We've been asked to supply the steering gear for a small front-drive city car, 100,000 a year. It's a hydraulic power rack-and-pinion gear, sold bare: the car maker adds the tie rods, boots and hoses. Parking on dry tarmac takes 7 kN at the rack, and the car's pump relieves at 100 bar. I want full help by 8 N m on the input shaft but hardly any below 3 N m, or it will feel vague on the motorway. No more than 3.6 turns lock to lock. If the pump dies, the driver must still be able to steer, with up to 40 N m on the shaft.

The car is already fixed. The wheels need 142 mm of rack travel. The inner tie rod joints are 36 to 40 mm across, screw in with M14 x 1.5 and seat 580 mm apart. Two M12 bolts come up through the subframe, 260 mm apart, with the rack's axis 50 mm above the seats. The column comes down leaning 15 degrees towards the driver's side, and its joint clamps an 18.6 mm shaft with flats 16 mm apart. The boots fit 62 mm collars. The hoses have 11 and 12 mm ends, 26 mm apart, under one plate with an M6 screw midway. Keep it under 5.5 kg. Expect transmission fluid, road salt and -30 to 100 °C. Nothing may yield at 100 bar, and the mountings must take 100,000 full pushes each way.

Aim for 90 euros factory cost. We're a foundry and machine shop, so remember our limits: the pressure casting dies have no slanted slides and take no wall over 7 mm, and we have no slotting machine.

The designer's answer:

**What the car asks of the gear**

Three load cases matter. When parking, oil at 100 bar must push the rack with 7 kN, and the two mounting bolts react that push. With the pump dead, 40 N m on the shaft goes through the pinion alone. At full lock, the tie rod joints hit the gear and the pump sits at relief pressure. The fixed length of 580 mm and the travel of 142 mm leave 438 mm between the two stop faces.

**Where to put the cylinder**

A separate cylinder beside the rack would leave the rack simple. It would also need its own rod, bracket and end fixings, which cost money and weight. I put the piston on the rack itself, so the rack is the piston rod and the housing is the cylinder.

With a 24 mm rack, a 38 mm bore gives 682 mm² and 6.8 kN at 100 bar, which is too little. A 40 mm bore gives 804 mm² and 8.0 kN.

The cylinder could be a steel tube pressed into a short casting. That adds a piece, a fit and a joint to seal at 100 bar. The cost aim decides for one casting that holds the cylinder, rack tube, pinion tower and mounting bosses.

**Turns against effort**

The pinion leans 15 degrees with the column. I give its teeth a 15 degree helix, so the rack's teeth run square across the bar. At module 2 each tooth moves the rack 6.28 mm. Six teeth would need 3.77 turns, over the limit. Seven move it 44 mm a turn and need 3.23 turns. Eight would also pass, but would need a seventh more effort when the pump is dead.

At 40 N m the rack gets 5.7 kN, and the teeth push it away from the pinion with 5.7 x tan 20° = 2.1 kN. A sintered yoke with an acetal liner backs the rack there. A spring of about 240 N closes the mesh. Under heavier load the yoke lifts 0.1 mm and bottoms on a screwed adjuster. The adjuster is staked into two notches, which saves a lock nut.

The pinion's thrust, 1.5 kN at 40 N m, goes both ways into a 6004 ball bearing above the teeth. A needle bearing carries the foot. The hob must run out above the teeth, so the pinion has a 13 mm neck there.

**A valve that feels the driver's hand**

A sliding valve would need the shaft's turning changed into a stroke. A rotary valve works on the twist directly. The input shaft drives the pinion through a torsion bar, and a sleeve pinned to the pinion surrounds the shaft. Each has six slots. With no torque the edges stand about 0.2 mm open and oil passes freely. Twist closes one set and opens the other.

The bar's waist is 6.5 mm across and 104 mm long, or about 117 mm with its blends and ends. That gives 80 GPa x 175 mm⁴ / 117 mm, or 2.1 N m a degree. The long slot edges shut at about 1 degree. If they did all the metering, help would arrive at about 2 N m, so a short flat ground across each shaft slot goes on metering to about 3.5 degrees, or 7.3 N m.

At 5 degrees, dogs on the shaft meet the walls of a pocket in the pinion. When there is no oil they carry the hand torque beyond the bar's 10 N m, and they protect the bar.

**Holding 100 bar**

The cylinder is 50 mm outside, with pockets between its ribs to save metal. The thinnest wall, under two slots, is 2.9 mm. The hoop stress there is 74 MPa at 100 bar, against roughly 200 MPa yield for A356-T6.

A stopper closes the far end and carries a rack seal and the end bush. Pressure pushes it out with 8.7 kN. A 47 mm circlip takes that at about 46 MPa on the groove's flank. The tie rod joint pushes it the other way, and a collar on the stopper passes that blow to a step in the housing. The near joint stops on a flat face in the casting.

Two 6 x 0.7 mm steel lines join valve and cylinder, at 38 MPa hoop stress. Drilled galleries would need holes over 200 mm long through a casting that is otherwise thin.

**What our shop can make**

- **Both housings:** aluminium A356. Iron has 2.7 times the density and would use up more than the 0.7 kg we have spare. The bosses are thicker than 7 mm and the pinion tower leans, which rules out our pressure dies. I use gravity dies with steel core pulls, drafted walls and chills at the heavy places, then T6, boring and honing.
- **Rack:** C45 bar, gun drilled, toothed, induction hardened and ground.
- **Pinion, input shaft and sleeve:** 18CrNiMo7-6 for the pinion and 16MnCr5 for the other two, case hardened and ground, except the shaft's top, which stays soft so that its pin hole can be drilled at balancing. The shaft's slots are open to a cutter from outside. The sleeve's slots would normally be slotted; here a small disc cutter takes them one by one.
- **Torsion bar:** turned from heat-treated 42CrMo4.
- **Piston, stopper, adjuster, bearing collar and tube nuts:** cold formed from C10C. The piston and bearing collar are rolled into grooves, which avoids threads and nuts.
- **Centre bush and liner:** injection moulded.

Bearings, lined bushes, nitrile seals, PTFE rings, pins, screws, the shim and the circlip are bought in standard sizes.

**Building and balancing it**

1. Put the lower seal, shim and ball bearing on the pinion and roll the collar against the bearing. Add the sleeve and its pin, then press in the bar.
2. Turn the shaft on a flow rig until both line ports show equal pressure. Drill, ream and pin shaft and bar together at that angle.
3. Press the needle bearing into the housing, slide in the centre bush and press the inner seal in after it. Push in the rack with its piston, with a sheath over the teeth to protect the seal. Close with stopper and circlip.
4. Grease the mesh and the pinion's bearings, fit the pinion, and lower the valve housing. Its spigot nips the bearing through a shim chosen from 1.1 to 1.3 mm.
5. Fit liner, yoke, spring and adjuster. Back the adjuster off 18 degrees, which is 0.1 mm on a 2 mm pitch, and stake it.
6. Fit the lines and test for leaks and balance.

**Check against the brief**

- **Push of 7 kN:** met by area, 8.0 kN at 100 bar before seal friction.
- **Travel of 142 mm:** met exactly, 580 - (512 - 74), with nothing spare. The piston has 3 mm more at each end.
- **Turns:** met, 3.23 against 3.6 allowed.
- **Feel:** to be tested. I estimate 5 bar at 3 N m and 100 bar at about 7 N m.
- **Steering without the pump, 40 N m:** to be tested. The weak spots are the pinion's neck and the root of the dogs' pocket, each at an estimated 290 MPa.
- **No yield at 100 bar:** met by calculation in the cylinder and lines. The drilled valve block is to be pressure tested.
- **Mountings, 100,000 pushes:** missed. A 6.6 mm web braces each boss along the rack. I estimate up to 100 MPa each way on seats that can tilt, against about 120 MPa allowed, so the margin is thin. A cracked mounting could cost the driver the steering, so the webs must be thickened, which gravity dies allow. A wider web would end in a step beside the 7 mm rib that it now fades into, and a step can start a crack. So the webs' width and ends have to be worked out together, with the scatter of cast aluminium in mind, and will use some of the spare 0.7 kg. The model doesn't have this yet. The mountings must then be tested.
- **Mass:** met, about 4.8 kg against a limit of 5.5 kg. The rack alone is about 1.8 kg.
- **Interfaces:** met: M14 x 1.5 with seats 580 mm apart, recesses of at least 42 and 47 mm for joints of up to 40 mm, M12 at 260 mm, axis at 50 mm, 15 degree lean, 18.6 mm shaft with 16 mm flats, 62 mm collars, 11 and 12 mm ports at 26 mm with M6 between.
- **Transmission fluid, salt and -30 to 100 °C:** to be tested. The lines are painted, the nuts and adjuster zinc plated, and the seals nitrile, which suits the fluid.
- **90 euros at 100,000 a year:** not costed. Piece costs and cycle times, above all for casting and slotting, have to be worked out before release. The single casting, rolled joints, staked adjuster and standard bought parts serve it. Gravity casting, one-by-one slotting and the pinion's dearer steel work against it.

One weakness lies outside the brief. A frightened driver heaving with both hands may reach 110 N m, and a snapped pinion leaves the car without steering. In 16MnCr5 I estimate that the neck would reach its core's yield near 80 N m. The core of 18CrNiMo7-6 yields at about 790 MPa instead of 590, which moves that to about 110 N m, so the pinion is made of it. That leaves nothing spare. The neck can't outgrow the teeth's roots, so the bearings' spacing or the pinion's size must change to relieve it, which isn't in the model yet.

With a 0.5 mm radius, the root of the dogs' pocket would see about 1,060 MPa at 110 N m. I made the radius 1.4 mm, the most that clears the drive pin's hole. The stress falls roughly with the cube root of the radius, to 750 MPa. The shaft's dogs stand only 0.3 mm above the pocket's floor, so a 1.2 mm chamfer on their ends clears the radius. It also moves their push a little higher up the walls, which makes about 800 MPa. The hard case takes that at the surface, and I estimate 550 MPa in the core beneath. Neck and pocket both need a torque test before release.

design.py (build123d, millimetres) builds the pieces and their assembly, and ends with product, the parts list, where each made piece names the folder of its shop programs. Its other words: bodies: what moves as one, the first standing still; joins: how the copies of a body hold; joints: a tree, each at 0 in the pose drawn; stops: copies that meet at the end of a range; couples: gears, screws, belts and cables; springs: their two ends; order: each copy with the way it comes from, and how far; show: about six seconds of the product at work; stands: false if it is held, hung or bolted down; mounted: what a wall, door or bench holds; flexes: a piece that bends as the hinge; part_of: the larger machine; yearly: how many are made in a year; spec: the ratings, loads, sizes and flows of such a product; lead: screwed in along its way; tolerances: datums, sizes and fits that matter, by piece. Part 1 of 2:

FILE: design.py
"""Hydraulic power rack-and-pinion steering gear for a small car."""
import functools
import math

from build123d import *


# x runs along the rack from its toothed end; h runs up the pinion's axis from the rack's level.
# A profile is a list of (diameter, place along the axis).

# Rack and pinion
RACK_D, RACK_L = 24, 580
STOP_XS, OVERTRAVEL = (74, 512), 3  # the faces on which the car's inner tie rod joints, 36 to 40 across, end the stroke
STROKE = (STOP_XS[1] - RACK_L, STOP_XS[0])
TRAVEL = (STROKE[0] - OVERTRAVEL, STROKE[1] + OVERTRAVEL)  # of the bare gear, whose piston goes on to the cylinder's ends
ROD_THREAD, ROD_PITCH, ROD_DEPTH, ROD_MOUTH = 14, 1.5, 18, 15  # M14 x 1.5 for the inner tie rod joints
AIR_BORE, VENT_D, VENT_XS, AIR_GROOVE = 4, 3, (ROD_DEPTH + 2, RACK_L - 7), 9  # air passes between the boots; the groove leads it past the far joint's stud
MODULE, TEETH, PRESSURE, SHIFT = 2, 7, 20, 0.9  # cut without backlash, so that the yoke closes the mesh with the rack on the cylinder's axis
TILT, PINION_X, PINION_Y = 15, 121, 15.5  # the pinion's helix angle equals its tilt
PITCH = math.pi * MODULE
PITCH_R = MODULE * TEETH / 2 / math.cos(math.radians(TILT))
PITCH_LINE, ROOT_R = PINION_Y - PITCH_R - SHIFT * MODULE, PITCH_R + (SHIFT - 1.25) * MODULE
GAPS, FLAT, ADDENDUM = 29, (25, 217), 1.1 * MODULE
PISTON_X, PISTON_W, SKIRT_L, SWAGE_D, SWAGE_W = 401, 8, 5, 22.4, 3
SWAGES = [(side * (PISTON_W / 2 + SKIRT_L - SWAGE_W), side * (PISTON_W / 2 + SKIRT_L)) for side in (1, -1)]

# Main housing. A maker pressure die casts both housings, coring their thick bosses with slanted slides; the shop's pressure die
# has none and takes no wall over 7, so they are cast in gravity dies
DRAFT = 2
AXIS_Z = 50  # the rack's axis over the mounting faces
NEAR_X, NECK_X, STEP_X, FAR_X = 59, 77, 291, 517
TUBE_D, CYLINDER_D, RIB_R, RIB_W, FIN_W, FIN_EDGE = 40, 50, 25.5, 7, 6.6, 1.5
BODY = [(60.5, NEAR_X), (62, NEAR_X + 1), (62.6, 72.5), (67, 73), (67, 75.5), (47, 80), (45, 105), (TUBE_D - 1, 158), (TUBE_D - 1, STEP_X), (CYLINDER_D - 0.5, STEP_X + 1), (CYLINDER_D, 466),
        (54, 473), (56.5, 482), (58.5, 498), (67, 499), (67, 501), (62.6, 501.5), (62, FAR_X)]
POCKET_X, POCKET_PITCH, POCKET_L, POCKET_R, POCKET_FLOOR = 295.5, 24.5, 18.5, 1.8, 23.1
GRID = [(POCKET_X + k * POCKET_PITCH, POCKET_X + k * POCKET_PITCH + POCKET_L) for k in range(7)]
UPPER_ROW, LOWER_ROW, SLOT_ROW = (19.3, 32, 24.2), (4, 15, 23.9), (6.5, 12.5, 22.9)  # from z, to z, the floor's half width
POCKETS = {1: [(UPPER_ROW, GRID), (LOWER_ROW, GRID)],  # behind and in front: each row with its spans along x
           -1: [(UPPER_ROW, [(298, 308), *GRID[1:6], (GRID[6][0], 473)]), (LOWER_ROW, [*GRID[2:5], GRID[6]]), (SLOT_ROW, [GRID[5]])]}
# outlines on the top rib: x, z, radius of the corner
LUG = [(183, 25, 0), (187.5, 25, 3), (196, 45.5, 7), (212.5, 25, 10), (219, 25, 0)]
FIN = [(345, 25, 0), (350, 25, 3), (355, 38.5, 3), (399, 38.5, 0)]
GUSSET = [(434, 25, 0), (441, 25, 20), (465, 32, 25), (485, 29.7, 0)]
LUG_PAD, KNOB_X, KNOB = (198.3, 32, 11.5, 6.5), 400, [(34, 15), (22, 27), (17.5, 39), (0, 39.5)]  # the round pad behind the lug: x, z, diameter, y; the round boss at the fin's end
MOUNTS, MOUNT_D = (165, 425), 28  # for M12 bolts 260 apart
MOUNT_WEB = [(-66, 25, 0), (-58, 25, 30), (-13, 47, 3), (13, 47, 3), (58, 25, 30), (66, 25, 0)]  # on the bottom rib, braces each boss along the rack
FULL_WALL = (GRID[2][0] - 3, -17)  # beyond this x and below this z the cylinder has no pockets, as it carries the far boss
MOUNT_TAP, FLANGE_TAP, BLOCK_TAP = (12, 1.75, 21, 24), (8, 1.25, 16, 18), (6, 1, 13, 15)  # thread, pitch, tapped and drilled depth
PORT_XS, PORT_RS, PORT_ANGLE, BOSS_D = (321, 492), (38, 40), 42, 20
BOSS_KNEE, PORT_BOSSES = 11, [(22, 6.5, 303.5, 333.5, 25.6), (20, 6, 481.5, 503, 30.2)]  # width and upper radius of the face; ends and top of the root
RIM_WEB, RIM_WEB_L = [(498, 29), (501.8, 29), (501, 33.4), (499, 33.4)], 21  # carries the far rim on to its port boss
YOKE_BOSS_D, YOKE_FACE = 46, 43
TOWER = [(14.5, -35), (16, -18), (16.5, 7), (27, 24), (27.5, 38)]  # radius, h
JOINT_H, JOINT_W, FLANGE_T, EAR, EAR_R = 44, 82, 12, (25, 27), 10
BORE_D, SEAL_D, GLAND_D, CLIP_BORE, COLLAR_X = 40, 34, 41, 47, 505  # 8 kN at 100 bar
BUSH_X, BUSH_L, SEAL_L = 305, 3, 7
RELIEF = (36, 316.5)  # the middle port opens here, where the rack seal passes clear of it
CYLINDER = (PISTON_X + TRAVEL[0] - PISTON_W / 2, PISTON_X + TRAVEL[1] + PISTON_W / 2)
CYLINDER_BORE = [(SEAL_D, BUSH_X), (SEAL_D, BUSH_X + BUSH_L + SEAL_L), (SEAL_D + 0.8, RELIEF[1]), RELIEF, (RELIEF[0], CYLINDER[0]), (BORE_D, CYLINDER[0]), (BORE_D, CYLINDER[1]), (GLAND_D, CYLINDER[1] + 2),
                 (GLAND_D, COLLAR_X - 2), (GLAND_D + 1.2, COLLAR_X), (CLIP_BORE, COLLAR_X), (CLIP_BORE, FAR_X)]  # each seal has its lead-in
TUBE_CORE = [(54, NEAR_X), (53, 72), (42, STOP_XS[0]), (31.5, STOP_XS[0]), (27, BUSH_X)]
CLIP_GROOVE = (49.5, 510, 1.85)  # DIN 472 47 x 1.75
BALL_H, BALL = 27, (20, 42, 12)  # bearing 6004
BALL_TOP, SHIM = BALL_H + BALL[2], (30, 42, 1.2)  # the shim is chosen from 1.1 to 1.3 so that the valve housing's spigot nips the outer ring
FOOT_H, FOOT = -29, (12, 18, 12)  # needle bearing HK1212
PINION_BORES = [(BALL[1], BALL_H), (35, 21), (22, FOOT_H + 13), (FOOT[1] - 0.02, FOOT_H)]  # diameter, floor
FACE_GROOVE = (45, 49.4, 1.15)
YOKE_BORE, YOKE_FLOOR, PLUG_THREAD, PLUG_PITCH, PLUG_FLOOR = 34, 3, 36, 2, 27
STAKE_D, STAKE_R, STAKE_DEPTH = 6, 16, 3  # two notches in the thread's mouth, into which the adjuster's rim is staked

# Piston and stopper
PISTON_D, PISTON_BORE, PISTON_GROOVE, SKIRT_D = BORE_D - 0.8, RACK_D + 0.04, (32.5, 3.2), 27  # groove to ISO 7425-1; only the ring touches the bore
RACK_SEAL, END_BUSH = (RACK_D, SEAL_D, SEAL_L), (RACK_D, 27, 15)
COLLAR, COLLAR_END, STOPPER_L = (x - CYLINDER[1] for x in (COLLAR_X, CLIP_GROOVE[1], STOP_XS[1]))  # measured from the end of its nose
PILOT, GALLERY, NOSE_D, STOP_D, STOPPER_PLAY = (2.5, 8), 14, 38, 33, 0.04  # pilot and collar seat it; oil passes from the gallery over two flats of the pilot; the closed circlip passes over its stop
WEB, WEB_BORE, STOPPER_GROOVE, NOSE_HOLE = (13, STOPPER_L - END_BUSH[2] - 0.5), RACK_D + 0.4, (GLAND_D - 4, 16.6, 20), (3, 3)
STOPPER_GALLERY = (NOSE_D - 0.4, PILOT[1], GALLERY)
STOPPER = [(NOSE_D + 0.5, 0), (GLAND_D - STOPPER_PLAY, PILOT[0]), (GLAND_D - STOPPER_PLAY, COLLAR), (CLIP_BORE - STOPPER_PLAY, COLLAR), (CLIP_BORE - STOPPER_PLAY, COLLAR_END),
           (STOP_D, COLLAR_END), (STOP_D, STOPPER_L)]
STOPPER_BORE = [(SEAL_D + 0.6, 0), (SEAL_D + 0.6, WEB[0] - SEAL_L - 1), (SEAL_D, WEB[0] - SEAL_L), (SEAL_D, WEB[0]), (WEB_BORE, WEB[0]), (WEB_BORE, WEB[1]),
                (END_BUSH[1], WEB[1]), (END_BUSH[1], STOPPER_L)]

# Valve
VALVE_TOP, VALVE_FLANGE, SCREW_HOLE, SCREW_SEAT = 116, 52, 9, 17.5
VALVE_BODY, VALVE_FOOT = [(52.4, JOINT_H), (51, VALVE_TOP)], [(56.5, JOINT_H), (55.5, VALVE_FLANGE + 3), (50, 66)]
VALVE_BORE, VALVE_ROOF, SPIGOT_D = 38, 97.5, BALL[1] - 0.04
NECK_H, NECK = 100, (20, 32, 7)  # bearing 6804
TOP_SEAL, LIP_D, LIP_H = NECK, 28, NECK_H + 2 * NECK[2]  # the upper seal goes in from below, and the crown's lip holds it against the oil
LOW_SEAL, LOW_SEAL_H = (28, VALVE_BORE, 7), BALL_TOP + SHIM[2]  # backed by the shim
VALVE_BORES = [(VALVE_BORE + 1, LOW_SEAL_H), (VALVE_BORE, LOW_SEAL_H + 1.5), (VALVE_BORE, VALVE_ROOF), (NECK[1] + 1, VALVE_ROOF), (NECK[1] - 0.02, VALVE_ROOF + 1.5),
               (NECK[1] - 0.02, LIP_H), (LIP_D, LIP_H), (LIP_D, VALVE_TOP)]
FEED_H, GROOVE_PITCH = 74, 10
LINE_PORTS, LINE_FACE = [(12, FEED_H + GROOVE_PITCH), (-5, FEED_H - GROOVE_PITCH)], 38
BLOCK_FACE, BLOCK_Y, BLOCK_H = 46, (-20, 3), (57, 101.5)
BLOCK_SCREW_H, PEG_H, PEG_TIP, PEG_D, BLEND = 79.5, 98, 35, 8, 3.5
HOSE_Y, HOSE_PITCH, HOSE_DEPTH, HOSE_LEAD = -8, 13, 11, (0.8, 0.7)  # pipes of 10 pass the screw's head
HOSE_PORTS = [(11, BLOCK_SCREW_H - HOSE_PITCH), (12, BLOCK_SCREW_H + HOSE_PITCH)]  # inlet and outlet: bore, h
HOSE_PASSAGES = [(5, 69, 15), (6, 94, 0)]  # from each port's floor: bore, h, slant; the inlet's rises to the sleeve's middle groove
PASSAGE_L = 23
SLEEVE_H, SLEEVE_D, SKIRT_BORE, SPOOL_D = (48.5, 59.5, 92), 37.8, 28.2, 22  # foot, end of the skirt, top
RING_D, RING_W, OIL_GROOVE = 33.1, 2.2, (33, 4.5)  # groove of a rotary glide ring
RING_HS = [FEED_H + (k - 1.5) * GROOVE_PITCH for k in range(4)]
SLOT_CUTTER, SLEEVE_SLOT_R, SHAFT_SLOT_R = 8, 8.2, 13.7  # six slots each, whose long edges shut at 1 degree
FACET_R, FACET_L = 10.55, 8  # a flat ground across each of the shaft's slots meters on to 3.5 degrees: 5 bar at 3 N m, 16 at 5, 40 at 6 and 100 at 6.8
OIL_HOLE_D, OIL_HOLES = 3, [(FEED_H + k * GROOVE_PITCH, 30 * k + a) for k in (-1, 0, 1) for a in (0, 120, 240)]  # h, angle
SLEEVE_GROOVES = [(d, h - w / 2, h + w / 2) for d, w, hs in ((RING_D, RING_W, RING_HS), (*OIL_GROOVE, [h for h, _ in OIL_HOLES[::3]])) for h in hs]
SLEEVE_SLOT, FEED_SLOT, RETURN_SLOT = (62, 86), (64, 84), (50, 95)
SHAFT_FOOT, SHAFT_TOP, SHAFT_D, SHAFT_FLATS, SHAFT_FLATS_H = 50.3, 202, 18.6, 16, 152
NOTCH, NOTCH_Y, NOTCH_R = (159, 196), -7.4, 5
HEAD_TOP, DOG_H, DOG_L, DOG_FLATS, TWIST = 59, 50, 9, 16, 5
DOG_SLOT = DOG_FLATS * math.cos(math.radians(TWIST)) + math.sqrt(SPOOL_D**2 - DOG_FLATS**2) * math.sin(math.radians(TWIST))
DOG_POCKET_D, DOG_POCKET_R, DOG_ROOT_R = 24, 3, 1.4  # the dogs lie in a pocket, whose closed ends tie its two walls together; its root's radius ends just under the drive pin's hole
DOG_CHAMFER = 1.2  # on the dogs' ends, to clear that radius
BAR_D, BAR_SEAL_H, BAR_PIN, BAR_PIN_H = 10, 187, (4, 16), 195  # the pin's hole is drilled and reamed through shaft and bar together, once the valve is centred
BAR_FOOT, BAR_FLOOR, KNURL_H, KNURL_PASS = 8, 31, (40, 47), 8.5  # the foot is led in by its pilot, and pressed home on its knurl
DRIVE_PIN, DRIVE_PIN_H, DRIVE_PIN_R, DRIVE_HOLES = (4, 8), 53.5, 9, (3.98, 4.02)  # tight in the pinion, close in the sleeve
PINION_D, PINION_SEAT, TEETH_H = 19.9, BALL[0] + 0.01, (-14, 11.5)
WAIST_D, WAIST_RS = 13, (3, 30)  # the neck above the teeth lies just under their roots, and flares along the rim of the hob, which runs out in it
SWAGE = [(18, BALL_H - 3.5), (16.8, BALL_H - 2.7), (16.8, BALL_H - 1)]  # its slanted flank wedges the collar against the bearing
COLLAR_BORE, COLLAR_D = BALL[0] + 0.1, 25
PINION = [(11, FOOT_H + 1), (FOOT[0], FOOT_H + 1.5), (FOOT[0], TEETH_H[0]), (17, TEETH_H[0]), (PINION_D, TEETH_H[0] + 1.5), (PINION_D, SWAGE[0][1] - 1), *SWAGE, (PINION_SEAT, SWAGE[-1][1]), (PINION_SEAT, BALL_TOP),
          (25, BALL_TOP), (LOW_SEAL[0], BALL_TOP + 2), (LOW_SEAL[0], HEAD_TOP - 0.5), (27, HEAD_TOP)]
SPOOL, BAR_END, BAR_KNURL, WAIST = SPOOL_D - 0.02, BAR_D - 0.03, BAR_FOOT + 0.08, 6.5
SHAFT = [(21, SHAFT_FOOT), (SPOOL, SHAFT_FOOT + 0.5), (SPOOL, NECK_H - 0.5), (NECK[0], NECK_H - 0.5), (NECK[0], 140), (SHAFT_D, 143), (SHAFT_D, SHAFT_TOP - 0.5), (SHAFT_D - 1, SHAFT_TOP)]
SHAFT_BUSH = (BAR_D, 12, 10)
SHAFT_BORE = [(SHAFT_BUSH[1], SHAFT_FOOT), (SHAFT_BUSH[1], SHAFT_FOOT + SHAFT_BUSH[2]), (11, SHAFT_FOOT + SHAFT_BUSH[2]), (11, 70), (BAR_D, 72), (BAR_D, SHAFT_TOP - 0.5),
              (BAR_D + 1, SHAFT_TOP)]  # with a lead-in for the bar's O-ring
BAR_PILOT = BAR_FOOT - 0.04
BAR = [(7, 33), (BAR_PILOT, 34), (BAR_PILOT, KNURL_H[0] - 0.5), (BAR_KNURL, KNURL_H[0]), (BAR_KNURL, KNURL_H[1]), (7.6, KNURL_H[1]), (7.6, DOG_H), (BAR_END, DOG_H), (BAR_END, 62), (WAIST, 70), (WAIST, 174),
       (BAR_END, 182), (BAR_END, SHAFT_TOP - 1), (8, SHAFT_TOP)]  # 2 N m a degree; the foot is drawn at the size to which its knurl is pressed
BAR_GROOVE = (7.6, BAR_SEAL_H - 1, BAR_SEAL_H + 1)

# Yoke, measured from the rack's axis
LINER_T, YOKE_D, YOKE_Z, YOKE_LIFT = 1, YOKE_BORE - 0.04, (6, 30), 0.1
SADDLE_D, LINER_PEG = RACK_D + 2 * LINER_T, 5
SPRING_D, SPRING_WIRE, SPRING_COILS, SPRING_Z, SPRING_FREE = 15.5, 2.5, 3, (16.5, 33.5), 21
SPRING_POCKET = SPRING_D + 1.5
ADJUSTER_Z, ADJUSTER_RIM = (YOKE_Z[1] + YOKE_LIFT, 40.5), (31.5, 33.5)  # ends of its thread; bore and outside of its rim
ADJUSTER_TOP, SOCKET, SOCKET_FLOOR = YOKE_FACE + 1, 17, 36

# Lines
LINE_D, LINE_WALL, BEND_R, FLARE_D = 6, 0.7, 12, 8.6
NUT_THREAD, NUT_PITCH, NUT_HEX, NUT_NOSE, NUT_BORE, NUT_L = 12, 1, 13, 10.4, LINE_D + 0.2, (1.5, 14, 18.5)  # ends of nose, shank and hexagon
NUT_ROLLED = (NUT_L[0] + 0.5, NUT_L[1] - NUT_PITCH)  # a turn is left over when the flare is seated
PORT_TAP, PORT_DEPTH, PORT_MOUTH, PASSAGE_D, CYLINDER_PASSAGE, VALVE_PASSAGE = 11.5, 13, 13, 4, 22, 27
POINT = math.tan(math.radians(31)) / 2  # depth of a 118 degree drill point for each mm of diameter
SEAT = PORT_DEPTH + (NUT_THREAD - NUT_PITCH - FLARE_D) * POINT  # depth at which the flare's rim lies
FLARE_T = 1.7

FLOOR = Location((0, 0, AXIS_Z), (0, 0, 90))
RACK_AXIS = Plane.YZ.location
PINION_AXIS = Location((PINION_X, PINION_Y, 0), (0, -TILT, 0))
YOKE_AXIS = Location((PINION_X, 0, 0), (90, 0, 0))
CYLINDER_PORTS = [Location((x, 0, 0), (90 - PORT_ANGLE, 0, 0)) * Pos(0, 0, r) for x, r in zip(PORT_XS, PORT_RS)]
VALVE_PORTS = [Location((u, -LINE_FACE, h), (90, 0, 0)) for u, h in LINE_PORTS]
PASSAGES = [(d, Location((BLOCK_FACE - HOSE_DEPTH, HOSE_Y, h), (0, 90 + slant, 0))) for d, h, slant in HOSE_PASSAGES]
VENTS = [Location((VENT_XS[0], 0, 0), (180, 0, 0)), Location((VENT_XS[1], 0, 0), (-90, 0, 0))]
STAKES = [(0, STAKE_R), (0, -STAKE_R)]
SCREW_PLACES = [EAR, (-EAR[0], -EAR[1])]
UP = (Align.CENTER, Align.CENTER, Align.MIN)
SLOPE = math.tan(math.radians(DRAFT))


def turned(profile, place=Location(), solid=True):
    """A profile turned about the z axis of place; a solid one is closed to the axis."""
    points = [(0, profile[0][1]), *profile, (0, profile[-1][1])] if solid else profile
    with BuildPart() as body:
        with BuildSketch(Plane.XZ):
            Polygon(*dict.fromkeys((d / 2, z) for d, z in points), align=None)
        revolve(axis=Axis.Z)
    return place * body.part


def ring(bore, outside, start, end, place=Location()):
    return turned([(bore, start), (outside, start), (outside, end), (bore, end)], place, solid=False)


def tapped(place, thread, pitch, depth, drilled):
    """A blind tapped hole under the face at place."""
    core = thread - pitch
    return turned([(thread, 1), (thread, -depth), (core, -depth), (core, -drilled), (0, -drilled - core * POINT)], place)


def rod(d, start, end, place=Location()):
    return turned([(d, start), (d, end)], place)


def ear_outline(side, root):
    """One ear of the flange, run on to the parting of the die at y = root."""
    edge, tip = side * (EAR[0] + EAR_R), side * (EAR[1] + EAR_R)
    with BuildSketch() as ear:
        Polygon((0, root), (edge + side * abs(tip - root) * SLOPE, root), (edge, tip), (side * (EAR[0] - EAR_R), tip), (0, side * 18), align=None)
        fillet(ear.vertices().filter_by(lambda v: abs(v.Y - tip) < 0.1), EAR_R - 0.5)
    return ear.sketch


def tower_section(r):
    """Round behind the pinion, widest at the parting of the die."""
    wide = r + PINION_Y * SLOPE
    with BuildSketch() as section:
        with BuildLine():
            ThreePointArc((r, 0), (0, r), (-r, 0))
            Line((-r, 0), (-wide, -PINION_Y))
            ThreePointArc((-wide, -PINION_Y), (0, -max(r, PINION_Y + 3)), (wide, -PINION_Y))
            Line((wide, -PINION_Y), (r, 0))
        make_face()
    return section.sketch


def drafted_slab(bottom, top, root):
    """All between two levels, thinning to both sides of y = root so that it leaves the die."""
    with BuildPart() as slab:
        with BuildSketch(Plane.YZ):
            Polygon((root, bottom), (root + 60, bottom + 60 * SLOPE), (root + 60, top), (root - 60, top), (root - 60, bottom + 60 * SLOPE), align=None)
        extrude(amount=60, both=True)
    return slab.part


def tower():
    with BuildPart() as flange:
        with BuildSketch(Plane.XY.offset(JOINT_H)):
            add(tower_section(TOWER[-1][0] + 0.5))
            add([ear_outline(side, -PINION_Y) for side in (1, -1)])
        extrude(amount=-2 * FLANGE_T)
        add(drafted_slab(JOINT_H - FLANGE_T - 2, JOINT_H, -PINION_Y), mode=Mode.INTERSECT)
    with BuildPart() as body:
        for r, h in TOWER:
            with BuildSketch(Plane.XY.offset(h)):
                add(tower_section(r))
        loft(ruled=True)
        with BuildSketch(Plane.XY.offset(JOINT_H - 1)):  # the near ear stands on the neck
            add(ear_outline(-1, -PINION_Y))
        extrude(amount=-2 * FLANGE_T - 4)
        add(drafted_slab(TOWER[0][1] + 0.5, JOINT_H, -PINION_Y), mode=Mode.INTERSECT)
        add(flange.part)
    return PINION_AXIS * body.part

def cylinder_pockets(side):
    """The hollows between the cylinder's cross ribs and long ribs; they are deepest at the top rib, and fade toward the sides."""
    rows = []
    for (low, high, floor), spans in POCKETS[side]:
        with BuildPart() as row:
            with BuildSketch(Plane.XZ.offset(-side * FIN_W / 2)):
                for start, end in spans:
                    with Locations(((start + end) / 2, (low + high) / 2)):
                        RectangleRounded(end - start, high - low, POCKET_R)
            extrude(amount=-side * RIB_R, taper=-DRAFT)
            with BuildSketch(Plane.YZ):
                Ellipse(floor, POCKET_FLOOR)
            extrude(amount=FAR_X, mode=Mode.SUBTRACT)
            mirror(about=Plane.XY)
            with Locations((FULL_WALL[0], 0, FULL_WALL[1])):
                Box(FAR_X, FAR_X, AXIS_Z, align=(Align.MIN, Align.CENTER, Align.MAX), mode=Mode.SUBTRACT)
        rows.append(row.part)
    return rows

def fin(outline):
    """Rises from the top rib, with blended feet and rounded edges."""
    with BuildPart() as body:
        with BuildSketch(Plane.XZ) as side:
            Polygon((outline[-1][0], 21), *[(x, z) for x, z, _ in outline[::-1]], (outline[0][0], 21), align=None)
            for x, z, radius in outline[1:-1]:
                fillet(side.vertices().sort_by_distance((x, z, 0))[0], radius)
        extrude(amount=FIN_W / 2, both=True, taper=DRAFT)
        fillet([rim for face in body.faces().filter_by(Plane.XZ) for rim in face.edges() if rim.center().Z > 24 and outline[0][0] + 1 < rim.center().X < outline[-1][0] - 1], FIN_EDGE)
    return body.part


def rounded(profile, radius, place):
    """A solid turned profile whose inner corners are rounded."""
    with BuildPart() as body:
        with BuildSketch(Plane.XZ) as half:
            Polygon((0, profile[0][1]), *[(d / 2, z) for d, z in profile], align=None)
            fillet(half.vertices().filter_by(lambda v: v.X > 0 and v.Y > profile[0][1]), radius)
        revolve(axis=Axis.Z)
    return place * body.part


def boss_section(width, low, high, radius):
    """Round below, with two corners of that radius above."""
    with BuildSketch() as section:
        with BuildLine():
            sides = FilletPolyline((width / 2, low + width / 2), (width / 2, high), (-width / 2, high), (-width / 2, low + width / 2), radius=radius)
            ThreePointArc(sides @ 1, (0, low), sides @ 0)
        make_face()
    return section.sketch


def port_boss(place, width, radius, start, end, top):
    """Swells from its face into the cylinder; its back runs level to the top of the housing."""
    with BuildPart() as boss:
        with BuildSketch(Plane(place)):
            add(boss_section(width, -width / 2, width / 2, radius))
        for y, high, less, corner in ((BOSS_KNEE, top + 0.6, 0.8, 2), (0, top, 0, 1)):
            with BuildSketch(Plane.XZ.offset(y)), Locations(((start + end) / 2, 0)):
                add(boss_section(end - start - less, y - 19, high, corner))
        loft(ruled=True)
    return boss.part


@functools.cache
def housing_body():
    """The outside of the main housing. Its die parts at y = 0."""
    with BuildPart() as web:  # ties the near ear to the collar
        add(rod(66, NECK_X - 3, NECK_X + 12, RACK_AXIS))
        Box(200, 17, 40, align=(Align.CENTER, Align.MAX, Align.MIN), mode=Mode.INTERSECT)
        add(rod(45, NEAR_X, PINION_X, RACK_AXIS), mode=Mode.SUBTRACT)
        add(rod(100, 18, JOINT_H, PINION_AXIS), mode=Mode.INTERSECT)
    with BuildPart() as body:
        add(turned(BODY, RACK_AXIS))
        with BuildSketch(Plane.YZ.offset(NECK_X)) as tube:  # with four long ribs
            Circle(TUBE_D / 2)
            Polygon((0, 3.2), (-RIB_R + 0.3, 2.2), (-RIB_R + 0.3, -2.2), (0, -3.2), (RIB_R - 0.3, -2.2), (RIB_R - 0.3, 2.2), align=None)
            Polygon((0, RIB_R - 0.2), (-RIB_W / 2, RIB_R - 0.5), (-RIB_W / 2, 0.5 - RIB_R), (0, 0.2 - RIB_R), (RIB_W / 2, 0.5 - RIB_R), (RIB_W / 2, RIB_R - 0.5), align=None)
            fillet(tube.vertices().filter_by(lambda v: v.center().length < TUBE_D / 2 + 0.1), 2.5)
            fillet(tube.vertices().filter_by(lambda v: v.center().length > RIB_R - 1 and abs(v.X) > 1), 1)
        extrude(amount=CYLINDER[1] - NECK_X)
        add(cylinder_pockets(1) + cylinder_pockets(-1), mode=Mode.SUBTRACT)
        add([fin(LUG), fin(FIN), fin(GUSSET)])
        x, z, d, y = LUG_PAD
        add([rounded([(d + 1, 0), (d, y), (0, y)], 2, Location((x, 0, z), (-90, 0, 0))), rounded(KNOB, 5, Pos(KNOB_X, 0, 0))])
        add(tower())
        add(web.part)
        with Locations(PINION_AXIS * Pos(0, 0, JOINT_H)):  # the milled flange runs out in the collar's rim
            Box(JOINT_W, JOINT_W, 10, align=UP, mode=Mode.SUBTRACT)
        add(turned([(YOKE_BOSS_D + 2, 0), (YOKE_BOSS_D, YOKE_FACE - 1), (YOKE_BOSS_D - 2, YOKE_FACE)], YOKE_AXIS))
        for x in MOUNTS:
            add(turned([(MOUNT_D, -AXIS_Z), (MOUNT_D + 1, -10)], Pos(x, 0, 0)))
            add(Location((x, 0, 0), (180, 0, 0)) * fin(MOUNT_WEB))
        add([port_boss(place, *sizes) for place, sizes in zip(CYLINDER_PORTS, PORT_BOSSES)])
        with BuildSketch(Plane.XZ):
            Polygon(*RIM_WEB, align=None)
        extrude(amount=RIM_WEB_L)
    return body.part


def line_port(place, passage):
    """M12 x 1 port with a 118 degree seat for the flare."""
    return [tapped(place, NUT_THREAD, NUT_PITCH, PORT_TAP, PORT_DEPTH), rod(PASSAGE_D, -passage, 0, place), turned([(PORT_MOUTH + 2, 1), (0, -PORT_MOUTH / 2)], place)]


def make_main_housing():
    with BuildPart() as housing:
        add(housing_body())
        add(turned(TUBE_CORE, RACK_AXIS), mode=Mode.SUBTRACT)
        add(turned(CYLINDER_BORE, RACK_AXIS), mode=Mode.SUBTRACT)
        add(rod(CLIP_GROOVE[0], CLIP_GROOVE[1], CLIP_GROOVE[1] + CLIP_GROOVE[2], RACK_AXIS), mode=Mode.SUBTRACT)
        add([rod(d, floor, JOINT_H, PINION_AXIS) for d, floor in PINION_BORES], mode=Mode.SUBTRACT)
        add(ring(*FACE_GROOVE[:2], JOINT_H - FACE_GROOVE[2], JOINT_H, PINION_AXIS), mode=Mode.SUBTRACT)
        add(turned([(YOKE_BORE, YOKE_FLOOR), (YOKE_BORE, PLUG_FLOOR), (PLUG_THREAD, PLUG_FLOOR), (PLUG_THREAD, YOKE_FACE)], YOKE_AXIS), mode=Mode.SUBTRACT)
        add([rod(STAKE_D, YOKE_FACE - STAKE_DEPTH, YOKE_FACE, YOKE_AXIS * Pos(*at)) for at in STAKES], mode=Mode.SUBTRACT)
        add([tapped(PINION_AXIS * Pos(*at, JOINT_H), *FLANGE_TAP) for at in SCREW_PLACES], mode=Mode.SUBTRACT)
        add([tapped(Location((x, 0, -AXIS_Z), (180, 0, 0)), *MOUNT_TAP) for x in MOUNTS], mode=Mode.SUBTRACT)
        add([cut for place in CYLINDER_PORTS for cut in line_port(place, CYLINDER_PASSAGE)], mode=Mode.SUBTRACT)
    return housing.part


@functools.cache
def valve_body():
    """The outside of the valve housing. Its die parts at y = 0."""
    with BuildPart() as flange:
        with BuildSketch(Plane.XY.offset(JOINT_H)):
            add([ear_outline(side, 0) for side in (1, -1)])
        extrude(amount=VALVE_FLANGE + 3 - JOINT_H)
        add(Pos(0, 0, VALVE_FLANGE) * Rot(0, 180, 0) * drafted_slab(-2.4, 20, 0), mode=Mode.INTERSECT)
    with BuildPart() as block:
        with BuildSketch(Plane.YZ.offset(BLOCK_FACE)) as face:
            (front, back), (low, high) = BLOCK_Y, BLOCK_H
            Polygon((front, low + 0.7), (0, low), (back, low + 0.3), (back, high - 0.3), (0, high), (front, high - 0.7), align=None)
            fillet(face.vertices().group_by(Axis.X)[0], 9.5)
            fillet(face.vertices().group_by(Axis.X)[-1], 2.5)
        extrude(amount=2 - BLOCK_FACE)
    with BuildPart() as body:
        add(turned(VALVE_BODY, Rot(0, 0, 90)))
        fillet(body.edges().sort_by(Axis.Z)[-1], 1)
        for boss in (block.part, *[turned([(BOSS_D + 0.5, -30), (BOSS_D - 1.5, -0.8), (BOSS_D - 3, 0)], place) for place in VALVE_PORTS]):
            add(boss)
            fillet(body.edges(Select.NEW), BLEND)
        add(turned([(PEG_D - 2, -PEG_TIP), (PEG_D, 1 - PEG_TIP), (PEG_D + 0.5, 0)], Pos(0, 0, PEG_H) * RACK_AXIS))
        add([turned(VALVE_FOOT), flange.part])
    return body.part


def make_valve_housing():
    with BuildPart() as housing:
        add(valve_body())
        add(turned([(SPIGOT_D - 0.6, LOW_SEAL_H), (SPIGOT_D, LOW_SEAL_H + 0.6), (SPIGOT_D, JOINT_H)]))
        add(turned(VALVE_BORES), mode=Mode.SUBTRACT)
        for at in SCREW_PLACES:
            add(turned([(SCREW_HOLE, 0), (SCREW_HOLE, VALVE_FLANGE), (SCREW_SEAT, VALVE_FLANGE), (SCREW_SEAT, VALVE_TOP)], Pos(*at, 0)), mode=Mode.SUBTRACT)
        add([cut for place in VALVE_PORTS for cut in line_port(place, VALVE_PASSAGE)], mode=Mode.SUBTRACT)
        for d, h in HOSE_PORTS:
            add(turned([(d, -HOSE_DEPTH), (d, -HOSE_LEAD[1]), (d + HOSE_LEAD[0], 0)], Pos(BLOCK_FACE, HOSE_Y, h) * RACK_AXIS), mode=Mode.SUBTRACT)
        add([rod(d, -PASSAGE_L, 2, place) for d, place in PASSAGES], mode=Mode.SUBTRACT)
        add(tapped(Pos(BLOCK_FACE, HOSE_Y, BLOCK_SCREW_H) * RACK_AXIS, *BLOCK_TAP), mode=Mode.SUBTRACT)
    return housing.part


def make_rack():
    flank, top = math.tan(math.radians(PRESSURE)), PITCH_LINE + ADDENDUM
    with BuildPart() as rack:
        add(turned([(RACK_D - 2, 0), (RACK_D, 1), (RACK_D, RACK_L - 1), (RACK_D - 2, RACK_L)], RACK_AXIS))
        with BuildSketch():
            with Locations((FLAT[0], top)):
                Rectangle(FLAT[1] - FLAT[0], RACK_D, align=Align.MIN)
            root, mouth = PITCH / 4 - 1.25 * MODULE * flank, PITCH / 4 + ADDENDUM * flank
            with Locations((PINION_X, PITCH_LINE)), GridLocations(PITCH, 0, GAPS, 1):
                Polygon((-mouth, ADDENDUM), (-root, -1.25 * MODULE), (root, -1.25 * MODULE), (mouth, ADDENDUM), align=None)
        extrude(amount=RACK_D, both=True, mode=Mode.SUBTRACT)
        add([ring(SWAGE_D, RACK_D, *groove, Pos(PISTON_X, 0, 0) * RACK_AXIS) for groove in SWAGES], mode=Mode.SUBTRACT)
        for end in (Rot(0, -90, 0), Pos(RACK_L, 0, 0) * RACK_AXIS):
            add([tapped(end, ROD_THREAD, ROD_PITCH, ROD_DEPTH, ROD_DEPTH + 4), turned([(ROD_MOUTH, 0), (0, -ROD_MOUTH / 2)], end)], mode=Mode.SUBTRACT)
        add([rod(AIR_BORE, 0, RACK_L, RACK_AXIS), *[rod(VENT_D, 0, RACK_D, place) for place in VENTS]], mode=Mode.SUBTRACT)
        with Locations((RACK_L, 0, 0)):
            Box(ROD_DEPTH + 1, AIR_GROOVE, VENT_D, align=(Align.MAX, Align.MIN, Align.CENTER), mode=Mode.SUBTRACT)
    return rack.part


def pinion_section():
    """The teeth across the axis; one points at the rack."""
    angle = math.atan(math.tan(math.radians(PRESSURE)) / math.cos(math.radians(TILT)))
    base, tip = PITCH_R * math.cos(angle), 10.3
    half = (math.pi / 2 + 2 * SHIFT * math.tan(math.radians(PRESSURE))) / TEETH + math.tan(angle) - angle
    flank = [(r, half - math.tan(math.acos(base / r)) + math.acos(base / r)) for r in (base + (tip - base) * (k / 6) ** 1.5 for k in range(7))]
    at = lambda r, a: (r * math.sin(a), -r * math.cos(a))
    with BuildSketch() as section:
        with BuildLine():
            for k in range(TEETH):
                mid, step = 2 * math.pi * k / TEETH, 2 * math.pi / TEETH
                Spline(*[at(r, mid - a) for r, a in flank])
                Line(at(tip, mid - flank[-1][1]), at(tip, mid + flank[-1][1]))
                Spline(*[at(r, mid + a) for r, a in flank])
                ThreePointArc(at(base, mid + half), at(ROOT_R, mid + step / 2), at(base, mid + step - half))
        make_face()
    return section.face()


def make_pinion():
    twist = math.degrees(math.tan(math.radians(TILT)) / PITCH_R)  # a mm, right-handed
    low, high = TEETH_H[0] - 1, TEETH_H[1] + 1
    blend, flare = WAIST_RS
    with BuildPart() as neck:
        with BuildSketch(Plane.XZ):
            with Locations((WAIST_D / 2, TEETH_H[1])):
                Circle(flare, align=(Align.MIN, Align.CENTER))
                Rectangle(flare, flare, align=Align.MIN, mode=Mode.INTERSECT)
                SlotOverall(flare, 2 * blend, align=(Align.MIN, Align.CENTER))
        revolve(axis=Axis.Z)
    with BuildPart() as gaps:
        add(rod(22, low + 0.5, high - 0.5))
        add(Solid.extrude_linear_with_rotation(Pos(0, 0, low) * Rot(0, 0, low * twist) * pinion_section(), (0, 0, 0), (0, 0, high - low), (high - low) * twist), mode=Mode.SUBTRACT)
    with BuildPart() as pinion:
        add(turned(PINION))
        add([neck.part, gaps.part], mode=Mode.SUBTRACT)
        add(turned([(0, BAR_FLOOR - BAR_FOOT * POINT), (BAR_FOOT, BAR_FLOOR), (BAR_FOOT, KNURL_H[1]), (KNURL_PASS, KNURL_H[1]), (KNURL_PASS, HEAD_TOP)]), mode=Mode.SUBTRACT)
        with BuildSketch(Plane.XY.offset(DOG_H)) as pocket:
            Circle(DOG_POCKET_D / 2)
            Rectangle(DOG_SLOT, 40, mode=Mode.INTERSECT)
            fillet(pocket.vertices(), DOG_POCKET_R)
        extrude(amount=HEAD_TOP - DOG_H, mode=Mode.SUBTRACT)
        fillet(pinion.faces().filter_by(Plane.XY).filter_by_position(Axis.Z, DOG_H - 1, DOG_H + 1)[0].outer_wire().edges(), DOG_ROOT_R)
        add(rod(DRIVE_HOLES[0], 0, 20, Pos(0, 0, DRIVE_PIN_H) * RACK_AXIS), mode=Mode.SUBTRACT)
    return pinion.part


def make_bearing_collar():
    """A plain ring, rolled into the pinion's groove while it is pressed against the bearing."""
    (_, foot), _, (_, top) = SWAGE
    outside = [(COLLAR_D, BALL_H), (COLLAR_D, top), (COLLAR_D - 2.4, top - 0.4), (COLLAR_D - 2.4, foot)]
    return turned([*SWAGE, (COLLAR_BORE, top), (COLLAR_BORE, BALL_H), *outside], solid=False)

def make_input_shaft():
    with BuildPart() as shaft:
        add(turned(SHAFT))
        add(turned(SHAFT_BORE), mode=Mode.SUBTRACT)
        for (low, high), start in ((FEED_SLOT, 0), (RETURN_SLOT, 60)):
            with Locations((0, 0, low)), PolarLocations(SHAFT_SLOT_R, 3, start):
                Cylinder(SLOT_CUTTER / 2, high - low, align=UP, mode=Mode.SUBTRACT)
        with Locations((0, 0, FEED_H)), PolarLocations(FACET_R + 1, 6):  # the metering facets
            Box(2, SLOT_CUTTER, FACET_L, mode=Mode.SUBTRACT)
        with Locations((0, 0, SHAFT_FOOT)), PolarLocations(DOG_FLATS / 2 + 5, 2):  # the dogs
            Box(10, 30, DOG_L, align=UP, mode=Mode.SUBTRACT)
        bevel = (DOG_CHAMFER + 4) * math.sqrt(2)
        with Locations((0, 0, SHAFT_FOOT - 2)), PolarLocations(DOG_FLATS / 2 + 2, 2):  # the chamfer on their ends
            Box(bevel, 30, bevel, rotation=(0, 45, 0), mode=Mode.SUBTRACT)
        with Locations((0, 0, SHAFT_FLATS_H)), PolarLocations(SHAFT_FLATS / 2 + 5, 2):  # for the column's clamp
            Box(10, 30, SHAFT_TOP, align=UP, mode=Mode.SUBTRACT)
        with BuildSketch(Plane.YZ), Locations((NOTCH_Y - 10, sum(NOTCH) / 2)):  # for its bolt
            RectangleRounded(20, NOTCH[1] - NOTCH[0], NOTCH_R)
        extrude(amount=SHAFT_D, both=True, mode=Mode.SUBTRACT)
        add(rod(BAR_PIN[0], -20, 20, Pos(0, 0, BAR_PIN_H) * RACK_AXIS), mode=Mode.SUBTRACT)
    return shaft.part


def make_torsion_bar():
    with BuildPart() as bar:
        add(turned(BAR))
        add(ring(BAR_GROOVE[0], BAR_D, *BAR_GROOVE[1:]), mode=Mode.SUBTRACT)
        add(rod(BAR_PIN[0], -20, 20, Pos(0, 0, BAR_PIN_H) * RACK_AXIS), mode=Mode.SUBTRACT)
    return bar.part

def make_valve_sleeve():
    foot, skirt, top = SLEEVE_H
    with BuildPart() as sleeve:
        add(turned([(SKIRT_BORE, foot), (SLEEVE_D, foot), (SLEEVE_D, top), (SPOOL_D, top), (SPOOL_D, skirt), (SKIRT_BORE, skirt)], solid=False))
        add([ring(floor, VALVE_BORE, *sides) for floor, *sides in SLEEVE_GROOVES], mode=Mode.SUBTRACT)
        with Locations((0, 0, SLEEVE_SLOT[0])), PolarLocations(SLEEVE_SLOT_R, 6, 30):
            Cylinder(SLOT_CUTTER / 2, SLEEVE_SLOT[1] - SLEEVE_SLOT[0], align=UP, mode=Mode.SUBTRACT)
        add([rod(OIL_HOLE_D, 0, 20, Location((0, 0, h), (0, 0, a)) * RACK_AXIS) for h, a in OIL_HOLES], mode=Mode.SUBTRACT)
        add(rod(DRIVE_HOLES[1], 0, 20, Pos(0, 0, DRIVE_PIN_H) * RACK_AXIS), mode=Mode.SUBTRACT)
    return sleeve.part


def make_piston():
    """Both skirts are rolled into the rack's grooves."""
    face, end = PISTON_W / 2, PISTON_W / 2 + SKIRT_L
    half = [(PISTON_GROOVE[0], PISTON_GROOVE[1] / 2), (PISTON_D, PISTON_GROOVE[1] / 2), (PISTON_D, face - 1), (PISTON_D - 0.7, face), (SKIRT_D, face), (SKIRT_D, end - SWAGE_W), (SKIRT_D - 1.4, end - 2),
            (SKIRT_D - 1.4, end), (SWAGE_D, end), (SWAGE_D, end - SWAGE_W), (PISTON_BORE, end - SWAGE_W)]
    return turned(half + [(d, -z) for d, z in half[::-1]], solid=False)


def make_centre_bush():
    """Floats between the housing's shoulder and the inner rack seal, which it backs all round."""
    return ring(RACK_D + 0.3, SEAL_D - 0.3, 0, BUSH_L)


def make_stopper():
    """Closes the cylinder, carries a rack seal and the end bush, and stops the far tie rod joint."""
    with BuildPart() as stopper:
        add(turned(STOPPER + STOPPER_BORE[::-1], solid=False))
        add([ring(floor, GLAND_D, *sides) for floor, *sides in (STOPPER_GALLERY, STOPPER_GROOVE)], mode=Mode.SUBTRACT)
        with PolarLocations(NOSE_D / 2 + 5, 2):
            Box(10, 30, PILOT[1] + 1, align=UP, mode=Mode.SUBTRACT)
        add(rod(NOSE_HOLE[0], 0, GLAND_D, Pos(0, 0, NOSE_HOLE[1]) * RACK_AXIS), mode=Mode.SUBTRACT)
    return stopper.part


def make_yoke(d=YOKE_D):
    with BuildPart() as yoke:
        add(rod(d, *YOKE_Z))
        add(turned([(LINER_PEG, 0), (LINER_PEG, SPRING_Z[0]), (SPRING_POCKET, SPRING_Z[0]), (SPRING_POCKET + 1, YOKE_Z[1])]), mode=Mode.SUBTRACT)
        add(rod(SADDLE_D, -20, 20, RACK_AXIS), mode=Mode.SUBTRACT)
    return yoke.part


def make_yoke_liner():
    """The rack presses it into the saddle, and its peg keeps it from sliding."""
    with BuildPart() as liner:
        add(ring(RACK_D, SADDLE_D, -20, 20, RACK_AXIS))
        add(rod(YOKE_D - 1, YOKE_Z[0], 20), mode=Mode.INTERSECT)
        add(rod(LINER_PEG - 0.2, RACK_D / 2 + 0.5, SPRING_Z[0] - 1))
        add(rod(LINER_PEG - 3, 0, SPRING_Z[0] - 2), mode=Mode.SUBTRACT)
    return liner.part


def make_yoke_spring():
    return ring(SPRING_D - 2 * SPRING_WIRE, SPRING_D, 0, SPRING_Z[1] - SPRING_Z[0])


def hexagon(flats, start, end):
    with BuildPart() as prism:
        with BuildSketch(Plane.XY.offset(start)):
            RegularPolygon(flats / 2, 6, major_radius=False)
        extrude(amount=end - start)
    return prism.part


def plain_adjuster():
    (foot, top), chamfer_d = ADJUSTER_Z, PLUG_THREAD - 2
    with BuildPart() as adjuster:
        add(turned([(chamfer_d, foot), (PLUG_THREAD, foot + 1), (PLUG_THREAD, top - 1), (chamfer_d, top)]))
        add(ring(*ADJUSTER_RIM, top, ADJUSTER_TOP))
        add([rod(SPRING_POCKET, foot, SPRING_Z[1]), hexagon(SOCKET, SOCKET_FLOOR, top)], mode=Mode.SUBTRACT)
    return adjuster.part


def make_adjuster():
    """Its rim is staked outward into the housing's notches."""
    (bore, outside), dent = ADJUSTER_RIM, STAKE_D - 0.1
    with BuildPart() as adjuster:
        add(plain_adjuster())
        with BuildSketch(Plane.XY.offset(ADJUSTER_Z[1])):
            with Locations(*STAKES):
                Circle(dent / 2)
            Circle(bore / 2, mode=Mode.SUBTRACT)
        extrude(amount=ADJUSTER_TOP - ADJUSTER_Z[1])
        add([rod(dent - outside + bore, ADJUSTER_Z[1], ADJUSTER_TOP, Pos(*at)) for at in STAKES], mode=Mode.SUBTRACT)
    return adjuster.part


def under(place, depth):
    return (place * Pos(0, 0, -depth)).position


LINE_ENDS = [(PINION_AXIS * valve, cylinder) for valve, cylinder in zip(VALVE_PORTS, CYLINDER_PORTS)]
SHORT_ROUTE = [under(LINE_ENDS[0][0], -20.5), (101, -76.5, 80), (200, -23, 14), (279, -23, 14), under(LINE_ENDS[0][1], -88)]
LONG_ROUTE = [under(LINE_ENDS[1][0], -47), (168, -35, 8), (334, -35, 8), (350, 2, 49), (390, 2, 49), (457, -37, 47), under(LINE_ENDS[1][1], -55)]


def tube(ends, route, depth):
    with BuildPart() as line:
        with BuildLine() as path:
            FilletPolyline(under(ends[0], depth), *route, under(ends[1], depth), radius=BEND_R)
        with BuildSketch(Plane(ends[0] * Pos(0, 0, -depth))):
            Circle(LINE_D / 2)
            Circle(LINE_D / 2 - LINE_WALL, mode=Mode.SUBTRACT)
        sweep(path=path.line)
    return line.part


def flared_line(ends, route):
    """Both ends get a convex flare after the nuts are slipped on."""
    bore = LINE_D - 2 * LINE_WALL
    with BuildPart() as line:
        add(tube(ends, route, SEAT - FLARE_T))
        for end in ends:
            add(turned([(bore, FLARE_T - SEAT), (FLARE_D, FLARE_T - SEAT), (FLARE_D, -SEAT), (bore, -SEAT - (FLARE_D - bore) * POINT)], end, solid=False))
    return line.part


def make_short_line():
    return flared_line(LINE_ENDS[0], SHORT_ROUTE)


def make_long_line():
    return flared_line(LINE_ENDS[1], LONG_ROUTE)


def make_tube_nut():
    nose, thread, top = NUT_L
    with BuildPart() as nut:
        add(turned([(NUT_NOSE, 0), (NUT_NOSE, nose), (NUT_THREAD, nose + 0.8), (NUT_THREAD, thread)]))
        add(hexagon(NUT_HEX, thread, top) & turned([(NUT_HEX + 3, thread), (NUT_HEX + 3, top - 1), (NUT_HEX - 0.5, top)]))
        add(rod(NUT_BORE, 0, top), mode=Mode.SUBTRACT)
    return nut.part


# Bought parts
def socket_screw(d, length, head_d, head_h, crown, socket):
    with BuildPart() as screw:
        Cylinder(head_d / 2, head_h, align=UP)
        fillet(screw.edges().sort_by(Axis.Z)[-1], crown)
        add(turned([(d - 1.2, -length), (d, 0.6 - length), (d, 0)]))
        with BuildSketch(Plane.XY.offset(head_h)):  # six-lobed drive
            Circle(socket / 2)
            with PolarLocations(0.56 * socket, 6):
                Circle(0.19 * socket, mode=Mode.SUBTRACT)
        extrude(amount=-0.65 * head_h, mode=Mode.SUBTRACT)
    return screw.part


def make_flange_screw():
    return socket_screw(8, 20, 17, 5.5, 2.5, 8)


def make_port_screw():
    return socket_screw(6, 16, 12, 5, 1, 5.6)


def grooved_pin(d, length):
    """Drawn at the diameter to which its ridges are pressed."""
    return turned([(d - 0.4, 0), (d + 0.08, 0.6), (d + 0.08, length - 0.1 * d), (0.8 * d, length)])


def dowel_pin(d, length):
    return turned([(d - 0.27, 0), (d, 0.5), (d, length - 0.2), (d - 0.4, length)])


def o_ring(bore, cord):
    return Torus((bore + cord) / 2, cord / 2)


def glide_ring(groove, bore, width):
    return ring(groove - 0.18 * (bore - groove), bore, 0.1 - width / 2, width / 2 - 0.1)


def needle_cup(bore, outside, width):
    with BuildPart() as cup:
        Cylinder(outside / 2 + 0.025, width)
        fillet(cup.edges().filter_by(GeomType.CIRCLE), 0.8)
        Cylinder(outside / 2 - 1, width - 2, mode=Mode.SUBTRACT)
        Cylinder(bore / 2 + 0.4, width, mode=Mode.SUBTRACT)
    return Pos(0, 0, width / 2) * cup.part


def needles(bore, width, count):
    with BuildPart() as cage:
        add(ring(bore + 1.2, bore + 3, 1.1 - width / 2, width / 2 - 1.1))
        with PolarLocations(bore / 2 + 1, count):
            Cylinder(0.99, width - 3.4)
    return Pos(0, 0, width / 2) * cage.part


def lip_seal(bore, outside, width):
    """The lips face +z, toward the oil, and are drawn free."""
    wall = (outside - bore) / 2
    section = [(0.06, 0), (1.02, 0), (1.02, 0.6), (1.1, 0.9), (1, 1), (0.75, 1), (0.7, 0.4), (0.4, 0.4), (0.25, 0.95), (0.05, 0.95), (-0.12, 0.8), (0.12, 0.35), (-0.02, 0.15), (0, 0.05)]
    return turned([(bore + 2 * wall * a, width * b) for a, b in section], solid=False)


def make_bore_circlip():
    """DIN 472 47 x 1.75."""
    outer, width, lug, hole, gap = CLIP_GROOVE[0] / 2, 4.4, 6.4, 2.5, 7.3
    reach, across = outer - lug + hole, gap / 2 + hole
    turn = math.asin(across / reach)
    with BuildPart() as clip:
        with BuildSketch() as flat:
            Circle(outer + width)
            with Locations((0, -0.2 * width)):
                Circle(outer - 0.8 * width, mode=Mode.SUBTRACT)
            with Locations(Rot(0, 0, math.degrees(turn)) * Pos(-gap / 4, -outer)):
                Rectangle(2 * hole + gap / 2, 2 * lug)
            mirror(about=Plane.YZ)
            Circle(outer, mode=Mode.INTERSECT)
            Rectangle(gap, 2 * outer, align=(Align.CENTER, Align.MAX), mode=Mode.SUBTRACT)
            fillet(flat.vertices(), 0.2 * width)
            with Locations(*[(side * across, -reach * math.cos(turn)) for side in (-1, 1)]):
                Circle(hole / 2, mode=Mode.SUBTRACT)
        extrude(amount=1.75)
    return clip.part


if __name__ == "__main__":
    on_rack = lambda x, turn=0: FLOOR * Pos(x, 0, 0) * RACK_AXIS * Rot(turn, 0, 0)
    on_pinion = lambda h=0, turn=0: FLOOR * PINION_AXIS * Pos(0, 0, h) * Rot(turn, 0, 0)
    across = lambda h, start, y=0: on_pinion(h) * Pos(start, y, 0) * RACK_AXIS
    on_yoke = FLOOR * YOKE_AXIS
    sleeve_ring, rack_seal, tube_nut, flange_screw = glide_ring(RING_D, VALVE_BORE, RING_W), lip_seal(*RACK_SEAL), make_tube_nut(), make_flange_screw()
    assembly = Compound(children=[
        FLOOR * make_main_housing(),  # Main housing-1
        on_pinion() * make_valve_housing(),  # Valve housing-1
        *[on_pinion(VALVE_FLANGE) * Pos(*at, 0) * flange_screw for at in SCREW_PLACES],  # Flange screw
        on_pinion(JOINT_H - FACE_GROOVE[2] / 2) * o_ring(45.5, 1.5),  # Flange O-ring-1
        across(BLOCK_SCREW_H, BLOCK_FACE + 5, HOSE_Y) * make_port_screw(),  # Port screw-1
        FLOOR * make_rack(),  # Rack-1
        on_rack(PISTON_X) * make_piston(),  # Piston-1
        on_rack(PISTON_X) * glide_ring(PISTON_GROOVE[0], BORE_D, PISTON_GROOVE[1]),  # Piston ring-1
        on_rack(BUSH_X) * make_centre_bush(),  # Centre bush-1
        on_rack(BUSH_X + BUSH_L) * rack_seal,  # Rack seal-1
        on_rack(CYLINDER[1]) * make_stopper(),  # Stopper-1
        on_rack(CYLINDER[1] + WEB[0], 180) * rack_seal,  # Rack seal-2
        on_rack(CYLINDER[1] + WEB[1]) * ring(END_BUSH[0] + 0.05, END_BUSH[1], 0, END_BUSH[2]),  # End bush-1
        on_rack(CYLINDER[1] + sum(STOPPER_GROOVE[1:]) / 2) * o_ring(36.5, 2.5),  # Stopper O-ring-1
        on_rack(CLIP_GROOVE[1]) * make_bore_circlip(),  # Bore circlip-1
        on_pinion() * make_pinion(),  # Pinion-1
        on_pinion(BALL_H) * ring(BALL[0], 27, 0, BALL[2]),  # Ball bearing inner-1
        on_pinion(BALL_H) * ring(27.4, BALL[1], 0, BALL[2]),  # Ball bearing outer-1
        on_pinion() * make_bearing_collar(),  # Bearing collar-1
        on_pinion(BALL_TOP) * ring(SHIM[0], SHIM[1] - 0.1, 0, SHIM[2]),  # Shim ring-1
        on_pinion(FOOT_H) * needle_cup(*FOOT),  # Foot bearing cup-1
        on_pinion(FOOT_H) * needles(FOOT[0], FOOT[2], 17),  # Foot bearing needles-1
        on_pinion(NECK_H) * ring(NECK[0], 23.8, 0, NECK[2]),  # Neck bearing inner-1
        on_pinion(NECK_H) * ring(24.2, NECK[1], 0, NECK[2]),  # Neck bearing outer-1
        on_pinion(LOW_SEAL_H) * lip_seal(*LOW_SEAL),  # Lower seal-1
        on_pinion(LIP_H, 180) * lip_seal(*TOP_SEAL),  # Upper seal-1
        on_pinion() * make_valve_sleeve(),  # Valve sleeve-1
        *[on_pinion(h) * sleeve_ring for h in RING_HS],  # Sleeve ring
        across(DRIVE_PIN_H, DRIVE_PIN_R) * dowel_pin(*DRIVE_PIN),  # Drive pin-1
        on_pinion() * make_input_shaft(),  # Input shaft-1
        on_pinion(SHAFT_FOOT) * ring(*SHAFT_BUSH[:2], 0, SHAFT_BUSH[2]),  # Shaft bush-1
        on_pinion() * make_torsion_bar(),  # Torsion bar-1
        on_pinion(BAR_SEAL_H) * o_ring(7.3, 1.5),  # Bar O-ring-1
        across(BAR_PIN_H, -BAR_PIN[1] / 2) * grooved_pin(*BAR_PIN),  # Bar pin-1
        on_yoke * make_yoke(),  # Yoke-1
        on_yoke * make_yoke_liner(),  # Yoke liner-1
        on_yoke * Pos(0, 0, SPRING_Z[0]) * make_yoke_spring(),  # Yoke spring-1
        on_yoke * make_adjuster(),  # Adjuster-1
        FLOOR * make_short_line(),  # Short line-1
        FLOOR * make_long_line(),  # Long line-1
        *[FLOOR * end * Pos(0, 0, FLARE_T - SEAT) * tube_nut for ends in LINE_ENDS for end in ends],  # Tube nut
    ])


def made(name, material, finish, **more):
    return {name: {"folder": name.lower().replace(" ", "_"), "material": material, "finish": finish, **more}}


def bought(name, what, material, finish, **more):
    return {name: {"bought": what, "material": material, "finish": finish, **more}}


def thread(male, d, pitch, place, start, end):
    return {"male": male, "d": d, "pitch": pitch, "from": under(place, -start), "to": under(place, -end)}


def point(place, z=0):
    return under(FLOOR * place, -z)


def way(place, sign=1):
    return Plane(FLOOR * place).z_dir * sign
